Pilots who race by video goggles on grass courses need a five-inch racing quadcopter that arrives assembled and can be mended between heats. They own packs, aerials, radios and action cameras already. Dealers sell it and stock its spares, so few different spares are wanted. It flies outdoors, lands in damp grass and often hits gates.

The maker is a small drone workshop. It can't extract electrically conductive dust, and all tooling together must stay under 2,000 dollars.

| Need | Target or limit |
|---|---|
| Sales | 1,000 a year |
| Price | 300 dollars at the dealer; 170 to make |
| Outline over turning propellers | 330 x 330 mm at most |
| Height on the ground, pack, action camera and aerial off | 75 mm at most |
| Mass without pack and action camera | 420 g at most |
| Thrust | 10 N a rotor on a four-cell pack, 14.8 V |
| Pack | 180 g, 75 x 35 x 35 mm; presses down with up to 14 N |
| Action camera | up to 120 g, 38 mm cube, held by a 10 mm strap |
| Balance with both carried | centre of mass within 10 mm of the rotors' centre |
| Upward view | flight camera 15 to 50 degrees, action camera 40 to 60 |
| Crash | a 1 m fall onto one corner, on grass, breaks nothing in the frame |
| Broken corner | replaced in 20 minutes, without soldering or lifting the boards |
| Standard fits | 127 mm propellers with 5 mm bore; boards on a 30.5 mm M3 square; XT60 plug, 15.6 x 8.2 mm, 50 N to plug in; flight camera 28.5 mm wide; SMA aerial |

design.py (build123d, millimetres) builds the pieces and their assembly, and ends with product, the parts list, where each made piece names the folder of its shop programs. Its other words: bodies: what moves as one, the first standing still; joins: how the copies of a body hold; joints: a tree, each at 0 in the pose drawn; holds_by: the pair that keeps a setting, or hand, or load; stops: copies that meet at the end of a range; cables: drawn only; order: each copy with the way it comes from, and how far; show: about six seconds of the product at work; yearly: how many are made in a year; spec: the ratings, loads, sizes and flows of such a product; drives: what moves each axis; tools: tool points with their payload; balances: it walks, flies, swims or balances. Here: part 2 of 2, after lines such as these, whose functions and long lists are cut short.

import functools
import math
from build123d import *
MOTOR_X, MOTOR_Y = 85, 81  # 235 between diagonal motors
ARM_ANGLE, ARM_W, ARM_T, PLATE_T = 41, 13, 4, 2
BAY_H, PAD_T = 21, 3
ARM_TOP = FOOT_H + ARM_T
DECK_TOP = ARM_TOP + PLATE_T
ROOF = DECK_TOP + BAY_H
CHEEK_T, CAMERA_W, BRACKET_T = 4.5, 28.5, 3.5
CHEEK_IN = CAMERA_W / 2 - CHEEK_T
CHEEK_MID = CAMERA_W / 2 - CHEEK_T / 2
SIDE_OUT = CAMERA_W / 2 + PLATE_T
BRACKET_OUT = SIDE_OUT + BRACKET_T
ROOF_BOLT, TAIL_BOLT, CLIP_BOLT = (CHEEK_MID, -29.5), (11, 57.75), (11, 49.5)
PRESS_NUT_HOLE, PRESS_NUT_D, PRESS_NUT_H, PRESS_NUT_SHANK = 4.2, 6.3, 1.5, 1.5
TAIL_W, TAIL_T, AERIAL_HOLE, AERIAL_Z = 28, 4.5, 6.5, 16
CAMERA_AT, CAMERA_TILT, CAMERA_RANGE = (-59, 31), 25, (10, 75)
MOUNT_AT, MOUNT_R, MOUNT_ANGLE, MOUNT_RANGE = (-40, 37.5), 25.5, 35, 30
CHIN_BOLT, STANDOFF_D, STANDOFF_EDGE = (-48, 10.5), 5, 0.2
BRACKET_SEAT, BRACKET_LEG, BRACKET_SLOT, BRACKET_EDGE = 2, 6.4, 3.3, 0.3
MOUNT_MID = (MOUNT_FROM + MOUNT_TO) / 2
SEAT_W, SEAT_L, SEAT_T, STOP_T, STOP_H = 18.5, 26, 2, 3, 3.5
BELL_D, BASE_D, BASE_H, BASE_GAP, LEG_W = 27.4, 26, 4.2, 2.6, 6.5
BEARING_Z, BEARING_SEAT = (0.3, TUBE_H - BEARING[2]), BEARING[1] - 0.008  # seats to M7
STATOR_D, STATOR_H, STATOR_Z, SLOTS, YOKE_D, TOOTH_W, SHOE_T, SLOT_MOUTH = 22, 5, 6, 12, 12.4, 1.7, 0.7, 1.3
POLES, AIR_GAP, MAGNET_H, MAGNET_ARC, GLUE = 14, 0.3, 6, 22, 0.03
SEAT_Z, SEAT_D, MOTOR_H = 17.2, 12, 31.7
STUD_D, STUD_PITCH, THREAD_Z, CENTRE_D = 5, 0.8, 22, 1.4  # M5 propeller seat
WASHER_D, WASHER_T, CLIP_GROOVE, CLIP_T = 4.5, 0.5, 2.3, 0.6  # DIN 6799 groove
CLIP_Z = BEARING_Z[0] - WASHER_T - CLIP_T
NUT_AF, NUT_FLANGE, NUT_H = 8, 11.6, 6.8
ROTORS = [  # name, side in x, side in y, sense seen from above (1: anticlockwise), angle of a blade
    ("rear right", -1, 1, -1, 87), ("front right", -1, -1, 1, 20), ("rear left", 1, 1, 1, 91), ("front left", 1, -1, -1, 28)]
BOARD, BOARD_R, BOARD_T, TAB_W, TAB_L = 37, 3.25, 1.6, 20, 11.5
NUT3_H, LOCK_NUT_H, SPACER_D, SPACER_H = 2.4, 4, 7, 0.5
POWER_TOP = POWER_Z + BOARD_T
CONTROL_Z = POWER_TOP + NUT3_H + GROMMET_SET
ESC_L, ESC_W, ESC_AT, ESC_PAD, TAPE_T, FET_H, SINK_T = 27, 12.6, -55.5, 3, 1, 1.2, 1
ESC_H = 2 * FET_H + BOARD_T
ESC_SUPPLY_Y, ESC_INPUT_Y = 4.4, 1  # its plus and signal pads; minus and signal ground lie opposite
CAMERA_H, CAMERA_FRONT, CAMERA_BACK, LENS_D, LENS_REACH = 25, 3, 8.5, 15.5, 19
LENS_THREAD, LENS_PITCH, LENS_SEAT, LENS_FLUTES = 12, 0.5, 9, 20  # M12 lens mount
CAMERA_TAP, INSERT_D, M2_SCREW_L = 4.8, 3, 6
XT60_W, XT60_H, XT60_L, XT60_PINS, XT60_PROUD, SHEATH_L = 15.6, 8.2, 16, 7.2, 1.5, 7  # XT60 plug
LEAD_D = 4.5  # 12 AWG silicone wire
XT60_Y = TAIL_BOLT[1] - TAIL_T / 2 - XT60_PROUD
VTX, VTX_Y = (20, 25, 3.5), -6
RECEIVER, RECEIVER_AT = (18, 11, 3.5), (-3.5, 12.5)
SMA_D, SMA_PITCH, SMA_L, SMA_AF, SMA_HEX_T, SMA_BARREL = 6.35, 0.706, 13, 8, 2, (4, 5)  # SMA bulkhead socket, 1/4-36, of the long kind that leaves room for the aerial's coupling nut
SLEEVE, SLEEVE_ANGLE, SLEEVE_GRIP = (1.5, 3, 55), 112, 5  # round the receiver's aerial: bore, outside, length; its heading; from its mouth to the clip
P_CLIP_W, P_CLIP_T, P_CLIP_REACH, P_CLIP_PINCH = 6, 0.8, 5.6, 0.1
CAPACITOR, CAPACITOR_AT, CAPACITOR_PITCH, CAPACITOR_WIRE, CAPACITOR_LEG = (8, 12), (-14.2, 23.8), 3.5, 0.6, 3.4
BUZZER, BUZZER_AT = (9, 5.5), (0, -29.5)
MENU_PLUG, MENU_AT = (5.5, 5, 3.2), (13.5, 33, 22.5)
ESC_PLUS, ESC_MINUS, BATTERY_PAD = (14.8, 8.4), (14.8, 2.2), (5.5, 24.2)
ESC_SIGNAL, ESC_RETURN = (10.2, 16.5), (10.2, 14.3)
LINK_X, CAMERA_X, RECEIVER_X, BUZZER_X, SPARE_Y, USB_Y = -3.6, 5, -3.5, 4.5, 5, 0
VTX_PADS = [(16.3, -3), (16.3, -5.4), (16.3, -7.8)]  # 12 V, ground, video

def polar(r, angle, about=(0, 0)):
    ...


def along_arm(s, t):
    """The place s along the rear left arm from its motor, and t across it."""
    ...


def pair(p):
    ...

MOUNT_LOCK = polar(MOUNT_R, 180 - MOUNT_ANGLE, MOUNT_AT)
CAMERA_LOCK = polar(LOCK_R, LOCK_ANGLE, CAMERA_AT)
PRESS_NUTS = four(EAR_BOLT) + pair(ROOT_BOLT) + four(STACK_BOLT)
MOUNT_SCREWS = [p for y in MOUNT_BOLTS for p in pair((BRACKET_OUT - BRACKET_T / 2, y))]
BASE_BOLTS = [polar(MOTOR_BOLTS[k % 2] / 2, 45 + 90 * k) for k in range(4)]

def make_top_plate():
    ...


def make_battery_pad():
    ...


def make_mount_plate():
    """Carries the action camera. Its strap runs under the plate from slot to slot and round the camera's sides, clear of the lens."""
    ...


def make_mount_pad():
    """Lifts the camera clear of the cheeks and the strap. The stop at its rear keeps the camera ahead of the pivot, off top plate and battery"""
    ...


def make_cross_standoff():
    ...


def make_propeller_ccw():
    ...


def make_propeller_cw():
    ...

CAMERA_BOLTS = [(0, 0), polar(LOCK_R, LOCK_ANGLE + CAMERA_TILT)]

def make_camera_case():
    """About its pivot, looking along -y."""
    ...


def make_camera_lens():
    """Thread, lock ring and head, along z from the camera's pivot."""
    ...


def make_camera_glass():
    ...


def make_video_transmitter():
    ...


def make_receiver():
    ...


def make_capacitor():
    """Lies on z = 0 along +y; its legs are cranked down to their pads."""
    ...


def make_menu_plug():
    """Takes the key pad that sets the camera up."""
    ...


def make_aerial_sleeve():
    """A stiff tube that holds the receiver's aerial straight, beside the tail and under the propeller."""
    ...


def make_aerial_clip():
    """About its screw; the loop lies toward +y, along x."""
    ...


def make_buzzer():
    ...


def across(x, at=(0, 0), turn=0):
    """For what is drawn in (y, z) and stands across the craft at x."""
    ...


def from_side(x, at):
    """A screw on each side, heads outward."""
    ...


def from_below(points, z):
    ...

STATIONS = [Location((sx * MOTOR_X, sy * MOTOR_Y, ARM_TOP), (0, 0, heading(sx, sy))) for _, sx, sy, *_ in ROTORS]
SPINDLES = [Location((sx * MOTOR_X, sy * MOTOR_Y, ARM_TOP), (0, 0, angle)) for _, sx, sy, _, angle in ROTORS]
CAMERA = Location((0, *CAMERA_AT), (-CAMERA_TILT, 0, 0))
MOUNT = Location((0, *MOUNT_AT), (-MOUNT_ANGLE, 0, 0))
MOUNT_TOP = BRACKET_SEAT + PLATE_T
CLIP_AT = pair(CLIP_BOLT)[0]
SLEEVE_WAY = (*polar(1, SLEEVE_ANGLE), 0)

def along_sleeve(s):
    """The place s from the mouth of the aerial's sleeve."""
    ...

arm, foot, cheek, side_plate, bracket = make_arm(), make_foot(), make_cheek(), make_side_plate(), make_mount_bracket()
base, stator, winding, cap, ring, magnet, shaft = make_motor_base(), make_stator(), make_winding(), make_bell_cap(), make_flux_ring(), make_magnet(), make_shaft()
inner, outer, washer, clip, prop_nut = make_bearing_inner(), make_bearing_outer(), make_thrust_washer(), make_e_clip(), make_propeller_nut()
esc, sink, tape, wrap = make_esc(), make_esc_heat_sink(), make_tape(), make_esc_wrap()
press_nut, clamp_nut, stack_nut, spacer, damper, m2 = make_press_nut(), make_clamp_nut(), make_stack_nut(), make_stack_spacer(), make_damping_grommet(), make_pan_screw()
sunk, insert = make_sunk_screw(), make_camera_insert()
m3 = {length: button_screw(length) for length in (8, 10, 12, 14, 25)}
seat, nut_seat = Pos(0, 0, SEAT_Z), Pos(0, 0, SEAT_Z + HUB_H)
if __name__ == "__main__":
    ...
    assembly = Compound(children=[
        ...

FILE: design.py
        Plane(along_sleeve(0), z_dir=SLEEVE_WAY).location * make_aerial_sleeve(),  # Aerial sleeve-1
        Location((*CLIP_AT, DECK_TOP), (0, 0, SLEEVE_ANGLE)) * make_aerial_clip(),  # Aerial clip-1
        Pos(*CLIP_AT, DECK_TOP + 2 * P_CLIP_T) * m3[8],  # Clip screw-1
        from_below([CLIP_AT], ARM_TOP)[0] * stack_nut,  # Clip nut-1
        Pos(*CAPACITOR_AT, POWER_TOP) * make_capacitor(),  # Capacitor-1
        Pos(*BUZZER_AT, DECK_TOP) * make_buzzer(),  # Buzzer-1
        Pos(*MENU_AT) * make_menu_plug(),  # Menu plug-1
        Pos(*RECEIVER_AT, ROOF - RECEIVER[2]) * make_receiver(),  # Receiver-1
        Pos(0, VTX_Y, ROOF - VTX[2]) * make_video_transmitter(),  # Video transmitter-1
        Pos(0, 0, ROOF) * make_top_plate(),  # Top plate-1
        *[Pos(x, y, ROOF + PLATE_T) * m3[8] for x, y in pair(ROOF_BOLT) + pair(TAIL_BOLT)],  # Top screw
        Pos(0, 0, ROOF + PLATE_T) * make_battery_pad(),  # Battery pad-1
        *[across(side * CHEEK_MID) * cheek for side in (-1, 1)],  # Cheek
        *[across(side * (SIDE_OUT - PLATE_T / 2)) * side_plate for side in (-1, 1)],  # Side plate
        across(-CHEEK_IN, CHIN_BOLT) * make_cross_standoff(),  # Cross standoff-1
        *[place * m3[12] for place in from_side(SIDE_OUT, CHIN_BOLT)],  # Chin screw
        *[across(side * (BRACKET_OUT - BRACKET_T / 2), MOUNT_AT, -MOUNT_ANGLE) * bracket for side in (-1, 1)],  # Mount bracket
        MOUNT * Pos(0, 0, BRACKET_SEAT) * make_mount_plate(),  # Mount plate-1
        *[MOUNT * Pos(*p, MOUNT_TOP) * sunk for p in MOUNT_SCREWS],  # Mount screw
        MOUNT * Pos(0, 0, MOUNT_TOP) * make_mount_pad(),  # Mount pad-1
        *[place * m3[10] for place in from_side(BRACKET_OUT, MOUNT_AT)],  # Pivot screw
        *[place * m3[10] for place in from_side(BRACKET_OUT, MOUNT_LOCK)],  # Lock screw
        CAMERA * make_camera_case(),  # Camera case-1
        *[CAMERA * place * insert for at in CAMERA_BOLTS for place in from_side(CAMERA_W / 2 - CAMERA_TAP, at)],  # Camera insert
        CAMERA * Rot(90, 0, 0) * make_camera_lens(),  # Camera lens-1
        CAMERA * Rot(90, 0, 0) * Pos(0, 0, LENS_REACH - 1.2) * make_camera_glass(),  # Camera glass-1
        *[place * m2 for at in (CAMERA_AT, CAMERA_LOCK) for place in from_side(SIDE_OUT, at)],  # Camera screw
        *[place * Pos(ESC_AT, 0, 0) * tape for place in STATIONS],  # Foam tape
        *[place * Pos(ESC_AT, 0, TAPE_T) * esc for place in STATIONS],  # Speed controller
        *[place * Pos(ESC_AT, 0, TAPE_T + ESC_H) * sink for place in STATIONS],  # Controller heat sink
        *[place * Pos(ESC_AT + 1, 0, 0) * wrap for place in STATIONS],  # Controller wrap
        *[place * base for place in STATIONS],  # Motor base
        *[place * bolt * m3[8] for place in STATIONS for bolt in from_below(BASE_BOLTS, -ARM_T)],  # Motor screw
        *[place * stator for place in STATIONS],  # Stator
        *[place * winding for place in STATIONS],  # Winding
        *[place * Pos(0, 0, z) * outer for place in STATIONS for z in BEARING_Z],  # Bearing outer ring
        *[place * Pos(0, 0, z) * inner for place in SPINDLES for z in BEARING_Z],  # Bearing inner ring
        *[SPINDLES[k] * shaft for k in (1, 2)],  # Right-hand shaft
        *[SPINDLES[k] * shaft for k in (0, 3)],  # Left-hand shaft
        *[place * cap for place in SPINDLES],  # Bell cap
        *[place * ring for place in SPINDLES],  # Flux ring
        *[place * Rot(0, 0, 360 * k / POLES) * magnet for place in SPINDLES for k in range(POLES)],  # Magnet
        *[place * Pos(0, 0, CLIP_Z + CLIP_T) * washer for place in SPINDLES],  # Thrust washer
        *[place * Pos(0, 0, CLIP_Z) * clip for place in SPINDLES],  # E-clip
        SPINDLES[0] * seat * make_propeller_cw(),  # Blue propeller CW-1
        SPINDLES[1] * seat * make_propeller_ccw(),  # Blue propeller CCW-1
        SPINDLES[2] * seat * make_propeller_ccw(),  # Red propeller CCW-1
        SPINDLES[3] * seat * make_propeller_cw(),  # Red propeller CW-1
        *[SPINDLES[k] * nut_seat * prop_nut for k in (1, 2)],  # Right-hand nut
        *[SPINDLES[k] * nut_seat * prop_nut for k in (0, 3)],  # Left-hand nut
    ])

# ================================================================ product
CARBON = {"material": "carbon fibre laminate", "finish": "#222224 plastic"}
RED = {"material": "aluminium 7075-T6", "finish": "#c22a35 anodised"}
BLACK = {"material": "aluminium 7075-T6", "finish": "black anodised"}
FOAM = {"material": "foam", "finish": "#333335 foam"}
RUBBER = {"material": "rubber EPDM", "finish": "black rubber"}
BLUE_PC, RED_PC = ({"material": "PC", "finish": f"{colour} translucent plastic", "grams": 3.8} for colour in ("#4f86ff", "#f5483e"))
PROPELLER_CW, PROPELLER_CCW = (f"three-blade propeller 5045, polycarbonate, 5 mm bore, balanced, {hand}" for hand in ("clockwise", "anticlockwise"))
MOTOR_UNIT = "brushless outrunner motor 2205, 2300 KV, 16.8 V 30 A, balanced, M5 stud, sold in pairs of both hands"
ESC_UNIT = "brushless speed controller 30 A, 40 A burst, 7.4 to 16.8 V"
CAMERA_UNIT = "FPV camera 25 x 25 mm, M12 lens, brass side inserts, 5 V 0.7 W"
PLUG_UNIT = "XT60 battery plug, male, 60 A steady, 120 A for 10 s, with sheath"


def screw(name, lock="thread lock"):
    """The motors shake every screw. Those that stay take medium thread lock; those that the pilot eases have a dry nylon patch, which grips again and harms no plastic."""
    return {"bought": f"{name} with {lock}", "finish": "blackened steel"}


def motor_part(material, finish, grams, **more):
    return {"bought": MOTOR_UNIT, "material": material, "finish": finish, "grams": grams, **more}


def thread(male, d, pitch, start, end):
    return {"male": male, "d": d, "pitch": pitch, "from": list(start), "to": list(end)}


# The threads of the left-hand shafts and nuts are left-handed
STUD = [thread(True, STUD_D, STUD_PITCH, (0, 0, THREAD_Z), (0, 0, MOTOR_H))]
NUT_THREAD = [thread(False, STUD_D, STUD_PITCH, (0, 0, 0), (0, 0, NUT_H))]

PIECES = {
    "Deck": {"folder": "deck", **CARBON},
    "Belly plate": {"folder": "belly_plate", **CARBON},
    "Arm": {"folder": "arm", **CARBON},
    "Top plate": {"folder": "top_plate", **CARBON},
    "Side plate": {"folder": "side_plate", **CARBON},
    "Mount plate": {"folder": "mount_plate", **CARBON},
    "Foot": {"folder": "foot", **FOAM},
    "Battery pad": {"folder": "battery_pad", **FOAM},
    "Cheek": {"folder": "cheek", **RED},
    "Mount bracket": {"folder": "mount_bracket", **RED},
    "Tail wall": {"folder": "tail_wall", **RED},
    "Cross standoff": {"folder": "cross_standoff", **BLACK},
    "Mount pad": {"folder": "mount_pad", **RUBBER},
    "Plug liner": {"folder": "plug_liner", **RUBBER},
    "Blue propeller CW": {"bought": PROPELLER_CW, **BLUE_PC},
    "Blue propeller CCW": {"bought": PROPELLER_CCW, **BLUE_PC},
    "Red propeller CW": {"bought": PROPELLER_CW, **RED_PC},
    "Red propeller CCW": {"bought": PROPELLER_CCW, **RED_PC},
    "Power board": {"folder": "power_board", "material": "FR4", "finish": "black plastic"},
    "Flight controller": {"folder": "flight_controller", "material": "FR4", "finish": "#23357a plastic"},
    "Motor base": motor_part("aluminium", "black anodised", 4, threads=[thread(False, 3, 0.5, (*p, 0), (*p, BASE_H)) for p in BASE_BOLTS]),
    "Stator": motor_part("electrical steel", "#4a5a50 paint", 6.5),
    "Winding": motor_part("copper", "copper", 4.5),
    "Bearing outer ring": motor_part("bearing steel", "steel", 0.6),
    "Bearing inner ring": motor_part("bearing steel", "steel", 0.2),
    "Bell cap": motor_part("aluminium", "black anodised", 2.3),
    "Flux ring": motor_part("steel", "blackened steel", 4.9),
    "Magnet": motor_part("neodymium", "nickel", 0.28),
    "Right-hand shaft": motor_part("stainless steel", "stainless steel", 3.7, threads=STUD),
    "Left-hand shaft": motor_part("stainless steel", "stainless steel", 3.7, threads=STUD),
    "Thrust washer": motor_part("brass", "brass", 0.04),
    "E-clip": motor_part("spring steel", "blackened steel", 0.08),
    "Right-hand nut": {"bought": "flanged nylon-insert lock nut M5", "material": "steel", "finish": "zinc steel", "grams": 1.9, "threads": NUT_THREAD},
    "Left-hand nut": {"bought": "flanged nylon-insert lock nut M5, left-hand", "material": "steel", "finish": "blackened steel", "grams": 1.9, "threads": NUT_THREAD},
    "Speed controller": {"bought": ESC_UNIT, "material": "FR4", "finish": "black plastic", "grams": 3.6},
    "Controller heat sink": {"bought": ESC_UNIT, "material": "aluminium", "finish": "black anodised", "grams": 0.6},
    "Foam tape": {"bought": "double-sided foam tape, 1 mm", "material": "foam", "finish": "dark grey foam", "grams": 0.2},
    "Deck film": {"bought": "adhesive polyester film, 0.2 mm", "material": "PET", "finish": "clear", "grams": 0.5},
    "Controller wrap": {"bought": "clear adhesive tape, 19 mm", "material": "PET", "finish": "clear", "grams": 0.2, "flexible": True},
    "Camera case": {"bought": CAMERA_UNIT, "material": "ABS", "finish": "#f0581a plastic", "grams": 8.4,
                    "threads": [thread(False, LENS_THREAD, LENS_PITCH, (0, -LENS_SEAT, 0), (0, -CAMERA_FRONT, 0))]},
    "Camera insert": {"bought": CAMERA_UNIT, "material": "brass", "finish": "brass", "grams": 0.15, "threads": [thread(False, 2, 0.4, (0, 0, CAMERA_TAP), (0, 0, 0))]},
    "Camera lens": {"bought": CAMERA_UNIT, "material": "aluminium", "finish": "black plastic", "grams": 4.9,
                    "threads": [thread(True, LENS_THREAD, LENS_PITCH, (0, 0, LENS_SEAT), (0, 0, CAMERA_FRONT))]},
    "Camera glass": {"bought": CAMERA_UNIT, "material": "glass", "finish": "#14141c paint", "grams": 0.1},
    "Battery plug": {"bought": PLUG_UNIT, "material": "PA6", "finish": "#d9961e plastic", "grams": 3.5},
    "Plug sheath": {"bought": PLUG_UNIT, "material": "PA6", "finish": "dark grey plastic", "grams": 0.7},
    "Capacitor": {"bought": "low-ESR electrolytic capacitor 470 uF 25 V, 8 x 12", "material": "aluminium", "finish": "black plastic", "grams": 1.1},
    "Menu plug": {"bought": "plug housing, 1.25 mm pitch, 2 poles", "material": "PA6", "finish": "white plastic", "grams": 0.1},
    "Aerial socket": {"bought": "SMA bulkhead socket with 13 mm of thread, on an 80 mm coaxial pigtail with U.FL plug", "material": "brass", "finish": "gold", "grams": 3.2,
                      "threads": [thread(True, SMA_D, SMA_PITCH, (0, 0, 0), (0, 0, SMA_L))]},
    "Aerial nut": {"bought": "SMA panel nut 1/4-36, with thread lock", "material": "brass", "finish": "gold", "grams": 0.4,
                   "threads": [thread(False, SMA_D, SMA_PITCH, (0, 0, 0), (0, 0, SMA_HEX_T))]},
    "Aerial sleeve": {"bought": "nylon aerial tube 3 x 1.5, 55 long", "material": "PA6", "finish": "black plastic", "grams": 0.3},
    "Aerial clip": {"bought": "nylon P-clip 3 mm, 6 wide, M3", "material": "PA6", "finish": "black plastic", "grams": 0.15, "flexible": True},
    "Buzzer": {"bought": "active buzzer 5 V 30 mA, 9 x 5.5", "material": "ABS", "finish": "black plastic", "grams": 0.8},
    "Receiver": {"bought": "2.4 GHz serial radio receiver module, 5 V 0.3 W, sleeved", "material": "FR4", "finish": "black plastic", "grams": 2},
    "Video transmitter": {"bought": "5.8 GHz video transmitter module 200 mW, 12 V 2 W, sleeved", "material": "FR4", "finish": "black plastic", "grams": 5},
    "Press nut": {"bought": "broaching press nut M3 for laminate, knurled shank 4.7 for a 4.2 hole", "material": "steel", "finish": "blackened steel", "grams": 0.37,
                  "threads": [thread(False, 3, 0.5, (0, 0, -PRESS_NUT_SHANK), (0, 0, PRESS_NUT_H))]},
    "Clamp nut": {"bought": "nylon hexagon nut M3", "material": "PA6", "finish": "black plastic", "grams": 0.05, "threads": [thread(False, 3, 0.5, (0, 0, 0), (0, 0, NUT3_H))]},
    "Stack nut": {"bought": "ISO10511 M3", "finish": "blackened steel"},
    "Stack spacer": {"bought": "NYLON M3", "finish": "black plastic"},
    "Damping grommet": {"bought": "flight controller grommet M3 for a 4 mm hole, silicone 30 Shore A", "material": "silicone", "finish": "black rubber", "grams": 0.12},
    "Clip screw": {"bought": "ISO7380 M3x8", "finish": "blackened steel"},
    "Clip nut": {"bought": "ISO10511 M3", "finish": "blackened steel"},
    "Tail screw": screw("ISO7380 M3x8"), "Top screw": screw("ISO7380 M3x8"), "Motor screw": screw("ISO7380 M3x8"), "Arm screw": screw("ISO7380 M3x8"),
    "Root screw": screw("ISO7380 M3x10"), "Chin screw": screw("ISO7380 M3x12"), "Cage screw": screw("ISO7380 M3x14"), "Mount screw": screw("ISO10642 M2x6"),
    "Pivot screw": screw("ISO7380 M3x10", "nylon patch"), "Lock screw": screw("ISO7380 M3x10", "nylon patch"),
    "Stack screw": screw("ISO7380 M3x25", "nylon patch"), "Camera screw": screw("ISO7045 M2x6", "nylon patch"),
}

SHAFTS = ["Left-hand shaft-1", "Right-hand shaft-1", "Right-hand shaft-2", "Left-hand shaft-2"]
NUTS = [name.replace("shaft", "nut") for name in SHAFTS]
PROPELLERS = ["Blue propeller CW-1", "Blue propeller CCW-1", "Red propeller CCW-1", "Red propeller CW-1"]
ABOVE, BELOW, LEFT, RIGHT, FORWARD, BACKWARD = [0, 0, 1], [0, 0, -1], [1, 0, 0], [-1, 0, 0], [0, -1, 0], [0, 1, 0]
MOUNT_UP = [0, *polar(1, 90 - MOUNT_ANGLE)]


def copies(name, count, first=1):
    return [f"{name}-{n}" for n in range(first, first + count)]


def share(name, count, k):
    """The copies that belong to motor k."""
    return copies(name, count, count * k + 1)


def put(names, way, travel):
    return {"put": [names] if isinstance(names, str) else names, "from": list(way), "travel": travel}


def bell(k):
    return [SHAFTS[k], *(f"{name}-{k + 1}" for name in ("Bell cap", "Flux ring", "Thrust washer", "E-clip")), *share("Magnet", POLES, k), *share("Bearing inner ring", 2, k)]


def corner_joins(k):
    n = k + 1
    return [[f"Foot-{n}", f"Arm-{n}", "glue"], [f"Foam tape-{n}", f"Arm-{n}", "glue"], [f"Speed controller-{n}", f"Foam tape-{n}", "glue"], [f"Controller wrap-{n}", f"Arm-{n}", "glue"]]


def corner_steps(k):
    n = k + 1
    motor = [f"Motor base-{n}", f"Stator-{n}", f"Winding-{n}", *share("Bearing outer ring", 2, k), *bell(k)]
    return [put(motor, ABOVE, 15), put(share("Motor screw", 4, k), BELOW, 12),
            put(f"Foam tape-{n}", ABOVE, 10), put([f"Speed controller-{n}", f"Controller heat sink-{n}"], ABOVE, 15), {"put": [f"Controller wrap-{n}"], "in_place": "wound"}]


CAMERA_PARTS = ["Camera case-1", "Camera lens-1", "Camera glass-1", *copies("Camera insert", 4)]
CAGE_STEPS = [
    {"put": ["Cheek-1"]}, put("Side plate-1", RIGHT, 10), put("Cross standoff-1", LEFT, 10), put("Chin screw-1", RIGHT, 15),
    put(CAMERA_PARTS, LEFT, 35), put(["Camera screw-1", "Camera screw-3"], RIGHT, 10),
    put("Cheek-2", LEFT, 15), put("Side plate-2", LEFT, 10), put("Chin screw-2", LEFT, 15), put(["Camera screw-2", "Camera screw-4"], LEFT, 10),
    put("Mount bracket-1", RIGHT, 10), put(["Pivot screw-1", "Lock screw-1"], RIGHT, 15), put("Mount bracket-2", LEFT, 10), put(["Pivot screw-2", "Lock screw-2"], LEFT, 15),
    put("Mount plate-1", MOUNT_UP, 15), put(copies("Mount screw", 4), MOUNT_UP, 12), put("Mount pad-1", MOUNT_UP, 12)]
ORDER = [
    {"put": ["Deck-1"]}, put(copies("Press nut", len(PRESS_NUTS)), ABOVE, 8), put("Deck film-1", ABOVE, 8), *(put(arm, BELOW, 12) for arm in copies("Arm", 4)), put(copies("Arm screw", 4), BELOW, 12),
    put("Belly plate-1", BELOW, 10), put(copies("Root screw", 2), BELOW, 14), put(copies("Stack screw", 4), BELOW, 29),
    *(step for k in range(4) for step in corner_steps(k)),
    put(copies("Stack spacer", 4), ABOVE, 20), put("Power board-1", ABOVE, 19), put(copies("Clamp nut", 4), ABOVE, 17),
    {"group": "controller", "steps": [{"put": ["Flight controller-1"]}, put(copies("Damping grommet", 4), ABOVE, 8)]}, put("@controller", ABOVE, 15), put(copies("Stack nut", 4), ABOVE, 11),
    put(["Capacitor-1", "Buzzer-1"], ABOVE, 20), put("Menu plug-1", ABOVE, 20),
    {"group": "aerial", "steps": [{"put": ["Aerial clip-1"]}, put("Aerial sleeve-1", SLEEVE_WAY, 12)]}, put("@aerial", ABOVE, 15), put("Clip screw-1", ABOVE, 12), put("Clip nut-1", BELOW, 8),
    put(["Battery plug-1", "Plug sheath-1"], ABOVE, 15),
    {"group": "tail", "steps": [{"put": ["Tail wall-1"]}, put("Plug liner-1", BELOW, 12), put("Aerial socket-1", FORWARD, 15), put("Aerial nut-1", BACKWARD, 10)]},
    put("@tail", ABOVE, 15), put(copies("Tail screw", 2), BELOW, 12),
    {"group": "cage", "steps": CAGE_STEPS}, put("@cage", ABOVE, 35), put(copies("Cage screw", 2), BELOW, 18),
    {"group": "roof", "steps": [{"put": ["Top plate-1"]}, put(["Video transmitter-1", "Receiver-1"], BELOW, 10)]}, put("@roof", ABOVE, 25), put(copies("Top screw", 4), ABOVE, 12),
    put("Battery pad-1", ABOVE, 15), put(copies("Foot", 4), BELOW, 10), put(PROPELLERS, ABOVE, 20), put(NUTS, ABOVE, 12)]


def wire(d, colour, *points):
    """Points are (place, direction), on the frame unless a body's name comes first."""
    return {"d": d, "finish": f"{colour} rubber", "through": [[p[0] if len(p) == 3 else "frame", list(p[-2]), list(p[-1])] for p in points]}


def corner_wires(sx, sy):
    """Three phases, the supply pair and the signal pair of one arm.
    The boards' pads are mirrored from corner to corner, but the four speed controllers are alike: both pairs cross on the rear right and front left arms."""
    at = lambda x, y, z: (sx * x, sy * y, z)
    arm = lambda s, t, z: at(*along_arm(s, t), ARM_TOP + z)
    way = lambda s, t, z: at(*polar(t, ARM_ANGLE + 90, polar(s, ARM_ANGLE)), z)
    pad, inner, outer = TAPE_T + FET_H + BOARD_T, ESC_AT - ESC_L / 2 + 1.5, ESC_AT + ESC_L / 2 - 1.5
    power, control = POWER_TOP + 1.05, CONTROL_Z + BOARD_T + 0.5
    phases = [wire(1.5, "black", (arm(-7.8, 1.55 * t, 4.5), way(-0.4, 0, -1)), (arm(-13, 1.55 * t, 1.1), way(-1, 0, 0)), (arm(-24, 1.55 * t, 0.85), way(-1, 0, 0)),
                   (arm(-36, 3.6 * t, 4.6), way(-1, 0.2 * t, 0.35)), (arm(outer, 4.2 * t, pad + 0.75), way(-1, 0, -0.1))) for t in (-1, 0, 1)]
    hand = sx * sy
    if hand > 0:
        middles = [((25, 32, 20), (0.4, 1, -0.1)), ((29, 25, 18), (0.7, 1, 0)), ((26, 28.5, 22), (1, 0.8, -0.5)), ((26.5, 27, 22.2), (1, 0.8, -0.6))]
    else:  # red crosses over black, and the signal's ground over white
        middles = [((29, 26, 20), (1, 1, -0.15)), ((25.8, 30, 17.6), (0.25, 1, 0.1)), ((26, 27.5, 22.2), (1, 0.8, -0.45)), ((25.5, 28.3, 23.5), (1, 1.1, -0.7))]
    plus, minus, signal, ground = ((at(*place), at(*direction)) for place, direction in middles)
    return [*phases,
            wire(2, "red", (at(*ESC_PLUS, power), at(1, 0.2, 0)), (at(22, 17, 21), at(0.15, 1, 0)), plus, (arm(inner, hand * ESC_SUPPLY_Y, pad + 1.05), way(1, 0, 0))),
            wire(2, "black", (at(*ESC_MINUS, power), at(1, 0.4, 0.2)), (at(23.5, 13, 18.6), at(0.35, 1, -0.2)), minus, (arm(inner, -hand * ESC_SUPPLY_Y, pad + 1.05), way(1, 0, 0))),
            wire(1, "white", (at(*ESC_SIGNAL, control), at(0.3, 1, 0.1)), (at(17, 21.2, 25.8), at(1, 0.3, -0.2)), signal, (arm(inner, hand * ESC_INPUT_Y, pad + 0.55), way(1, 0, -0.2))),
            wire(1, "black", (at(*ESC_RETURN, control), at(0, 1, 0.7)), (at(17, 20, 26.8), at(1, 0.3, -0.3)), ground, (arm(inner, -hand * ESC_INPUT_Y, pad + 0.55), way(1, 0, -0.2)))]


EDGE, SOCKET_Z, LINK_Z = BOARD / 2, CONTROL_Z + BOARD_T + 1.5, POWER_TOP + 1.5
RECEIVER_BACK = RECEIVER_AT[1] + RECEIVER[1] / 2
CAMERA_BACKWARD = (0, *polar(1, -CAMERA_TILT))
CAMERA_SOCKET = polar(CAMERA_BACK + 1.5, -CAMERA_TILT, CAMERA_AT)
# Rails
#   Battery, 4 cells, 14.8 V (16.8 V full), 60 A, 120 A in bursts: XT60 plug, 12 AWG pair (3.3 mm2), power board with shunts and capacitor.
#     A flight of 3 to 5 minutes draws 18 to 30 A on average. The flight controller reads the shunts, allows 120 A for 10 s, and then holds the sum to 60 A by the throttle.
#     Each speed controller (30 A, 40 A burst) hangs on an 18 AWG pair and feeds its motor (30 A peak) by three 20 AWG phases.
#     It brakes the motor and reads the rotor's angle from the back-EMF; a signal pair joins it to a timer output of the flight controller.
#     This rail has no fuse, as is usual in such craft. The plug is keyed, and the buzzer warns of a low battery.
#   5 V, 1 A, from a current-limited converter by the flat link cable: flight controller, receiver (serial input), camera, buzzer (switched by a transistor).
#   12 V, 0.5 A, from a second one by the same link, through the flight controller's pads: video transmitter.
#   3.3 V, 0.2 A, on the flight controller, from the 5 V or from USB: processor, gyro and display chip.
#   The link also brings the battery's voltage and current to two analogue inputs.
#   Stop: the radio's arming switch, or loss of its signal, ends the four motor signals; pulling the plug cuts every rail.
# Aerials
#   Video: the transmitter's pigtail ends in the SMA socket in the tail wall. The aerial that suits the pilot's goggles is screwed on before the battery is plugged in.
#   Control: the receiver's coaxial lead ends in a bare quarter wave of 31 mm in the outer end of its sleeve, behind the frame and 13 mm under the propeller.
CABLES = [
    *(cable for _, sx, sy, *_ in ROTORS for cable in corner_wires(sx, sy)),
    *(wire(LEAD_D, colour, *(((side * BATTERY_PAD[0], y, POWER_TOP + LEAD_D / 2 + 0.05), BACKWARD) for y in (BATTERY_PAD[1], EDGE + TAB_L)),
           *(((side * XT60_PINS / 2, y, DECK_TOP + XT60_H / 2), BACKWARD) for y in (XT60_Y - SHEATH_L - 1, XT60_Y - 1.2))) for side, colour in ((1, "red"), (-1, "black"))),
    wire(0.6, "white", ((LINK_X, -EDGE, LINK_Z), FORWARD), ((LINK_X, -EDGE - 3.5, (LINK_Z + SOCKET_Z) / 2), ABOVE), ((LINK_X, -EDGE, SOCKET_Z), BACKWARD)),
    # The camera's lead lies in a loop that pays out as the camera tilts.
    *(wire(0.8, colour, ((CAMERA_X + k, -EDGE, SOCKET_Z), FORWARD), ((5 + k, -28, 30.5), FORWARD), ((-2.5 + k / 2, -34.5 - k, 27.5), (-0.7, -0.4, -0.7)), ((-5 + k, -41.5, 18.5), (0.1, -1, -0.1)),
           ("camera", (k - 1, *CAMERA_SOCKET), [-v for v in CAMERA_BACKWARD])) for k, colour in ((-1, "red"), (0, "black"), (1, "yellow"))),
    # Its menu lead runs inside the stack screws, which keep it from the propellers.
    *(wire(0.9, colour, ("camera", (2.2 + k, *CAMERA_SOCKET), CAMERA_BACKWARD), ((6.5 + k, -36, 24.5), BACKWARD), ((7.8 + k, -25, 26.5), (0.2, 1, 0.5)), ((10 + k, -14, 30.2), (0.2, 1, 0)),
           ((11.5 + k, 0, 29.8), BACKWARD), ((10 + k, 15, 31), (0, 1, -0.2)), ((MENU_AT[0] + k - 0.5, MENU_AT[1] - MENU_PLUG[1] / 2, MENU_AT[2]), (0, 1, -0.5))) for k, colour in ((0, "red"), (1, "yellow"))),
    # Transmitter and receiver have slack enough to lift the top plate and unplug them.
    *(wire(0.9, colour, ((*pad, CONTROL_Z + BOARD_T + 0.45), ABOVE), ((12.5, pad[1] - 1.5, 32.3), (-1, -0.6, 0)), ((6 - k, -19, 32.3), FORWARD), ((1, -25.5 + k, 34), (-1, 0, 0.2)),
           ((-4 + k, VTX_Y - VTX[1] / 2, ROOF - VTX[2] / 2), BACKWARD)) for k, pad, colour in zip((1, 0, -1), VTX_PADS, ("red", "black", "yellow"))),
    *(wire(0.8, colour, ((RECEIVER_X + k, EDGE, SOCKET_Z), BACKWARD), ((RECEIVER_X + k, 31, SOCKET_Z), BACKWARD), ((RECEIVER_X + k, 34, 30), ABOVE), ((RECEIVER_X + k, 31, 33), FORWARD),
           ((RECEIVER_X + k, RECEIVER_BACK, ROOF - RECEIVER[2] / 2), FORWARD)) for k, colour in ((-1.5, "black"), (-0.5, "red"), (0.5, "white"), (1.5, "yellow"))),

    *(wire(0.8, colour, ((BUZZER_X + k, EDGE, SOCKET_Z), BACKWARD), ((BUZZER_X + k, EDGE + 3, 29.8), ABOVE), ((BUZZER_X + k, EDGE, 32.4), FORWARD), ((k - 1.5, -18, 30.5), FORWARD),
           ((k - 2.5, BUZZER_AT[1] + 2, DECK_TOP + BUZZER[1]), BELOW)) for k, colour in ((-0.5, "red"), (0.5, "black"))),
    # The aerial leads of transmitter and receiver
    wire(1.4, "black", ((7, VTX_Y + VTX[1] / 2, ROOF - VTX[2] / 2), BACKWARD), ((7.5, 20, 34.5), (0, 1, -0.2)), ((6, 32, 30), (-0.4, 1, 0)),
         ((0, TAIL_BOLT[1] - TAIL_T / 2 - SMA_HEX_T - SMA_BARREL[1], DECK_TOP + AERIAL_Z), BACKWARD)),
    wire(1, "grey", ((-9, RECEIVER_BACK, ROOF - RECEIVER[2] / 2), BACKWARD), ((-8.5, 28, 30.5), (0, 1, -0.9)), ((-9.6, 36.5, 21.5), (-0.5, 1, -0.8)),
         *((along_sleeve(s), SLEEVE_WAY) for s in (0, SLEEVE[2] - 1)))]

KV_TORQUE, RATED_AMPS, PEAK_AMPS, LOADED_RPM, THRUST = 0.00415, 20, 30, 24000, 10  # N m an ampere at 2300 rpm a volt; newtons a rotor
BATTERY_Y = 43


def spin(turns):
    return {name: 360 * turns * sense for name, _, _, sense, _ in ROTORS}


product = {
    "name": "FPV racing quadcopter",
    "yearly": 1000,
    "pieces": PIECES,
    "bodies": {"frame": ["Deck-1"],
               **{f"{name} rotor": [*bell(k), PROPELLERS[k], NUTS[k]] for k, (name, *_) in enumerate(ROTORS)},
               "camera": [*CAMERA_PARTS, *copies("Camera screw", 4)],
               "mount": [*copies("Mount bracket", 2), "Mount plate-1", "Mount pad-1", *copies("Mount screw", 4)]},
    "joins": [*(join for k in range(4) for join in corner_joins(k)), *([nut, "Deck-1", "press"] for nut in copies("Press nut", len(PRESS_NUTS))),
              *([part, "Top plate-1", "glue"] for part in ("Battery pad-1", "Video transmitter-1", "Receiver-1")),  # by adhesive film
              ["Mount pad-1", "Mount plate-1", "glue"], ["Plug liner-1", "Tail wall-1", "glue"], ["Buzzer-1", "Deck-1", "glue"], ["Deck film-1", "Deck-1", "glue"], ["Camera glass-1", "Camera lens-1", "glue"],
              ["Capacitor-1", "Power board-1", "solder"], ["Capacitor-1", "Power board-1", "glue"], ["Aerial sleeve-1", "Aerial clip-1", "clamp"]],
    "joints": [*({"name": name, "type": "hinge", "on": "frame", "moves": f"{name} rotor", "at": [sx * MOTOR_X, sy * MOTOR_Y, ARM_TOP + STATOR_Z], "axis": ABOVE} for name, sx, sy, *_ in ROTORS),
               {"name": "camera tilt", "type": "hinge", "on": "frame", "moves": "camera", "at": [0, *CAMERA_AT], "axis": RIGHT,
                "range": [tilt - CAMERA_TILT for tilt in CAMERA_RANGE], "holds_by": ["Camera screw-4", "Side plate-2"]},
               {"name": "mount tilt", "type": "hinge", "on": "frame", "moves": "mount", "at": [0, *MOUNT_AT], "axis": RIGHT,
                "range": [0, MOUNT_RANGE], "holds_by": ["Lock screw-2", "Mount bracket-2"]}],
    # Each tilt is clamped and stopped alike on both sides; only the left side is named
    "stops": [*({"joint": "camera tilt", "at": tilt - CAMERA_TILT, "between": ["Camera screw-4", "Side plate-2"]} for tilt in CAMERA_RANGE),
              *({"joint": "mount tilt", "at": angle, "between": ["Lock screw-2", "Mount bracket-2"]} for angle in (0, MOUNT_RANGE))],
    "drives": [{"joint": name, "by": [f"Stator-{k + 1}", share("Magnet", POLES, k)[0]], "rated": round(KV_TORQUE * RATED_AMPS, 3), "peak": round(KV_TORQUE * PEAK_AMPS, 3),
                "speed": 6 * LOADED_RPM, "brake": False} for k, (name, *_) in enumerate(ROTORS)],
    # Battery, action camera and their straps are the pilot's. The battery's strap passes under the top plate's rear waist.
    # A 75 mm pack at this point clears the action camera at every tilt and balances it to within 7 mm of the rotors' centre; without that camera it is pushed forward.
    "tools": [{"on": "Battery pad-1", "at": [0, BATTERY_Y, ROOF + PLATE_T + PAD_T], "payload_kg": 0.18},
              {"on": "Mount pad-1", "at": list((MOUNT * Pos(0, MOUNT_MID, MOUNT_TOP + SEAT_T)).position), "payload_kg": 0.12}],
    "balances": True,
    "cables": CABLES,
    "order": ORDER,
    "show": [{"move": {"camera tilt": 25, "mount tilt": 20}, "seconds": 1},
             {"move": {"camera tilt": -10, "mount tilt": 0}, "seconds": 0.8},
             {"move": {"camera tilt": 0, **spin(1)}, "seconds": 1.2},
             {"move": spin(9), "seconds": 3, "steady": True}],
    "spec": {"grams": 377,
             "volts": 14.8,
             # Full thrust on a rear and a front arm; the left ones mirror them
             "loads": [*({"on": f"Motor base-{n}", "newtons": THRUST, "way": ABOVE} for n in (1, 2)), {"on": "Battery pad-1", "newtons": 14, "way": BELOW}]},
}
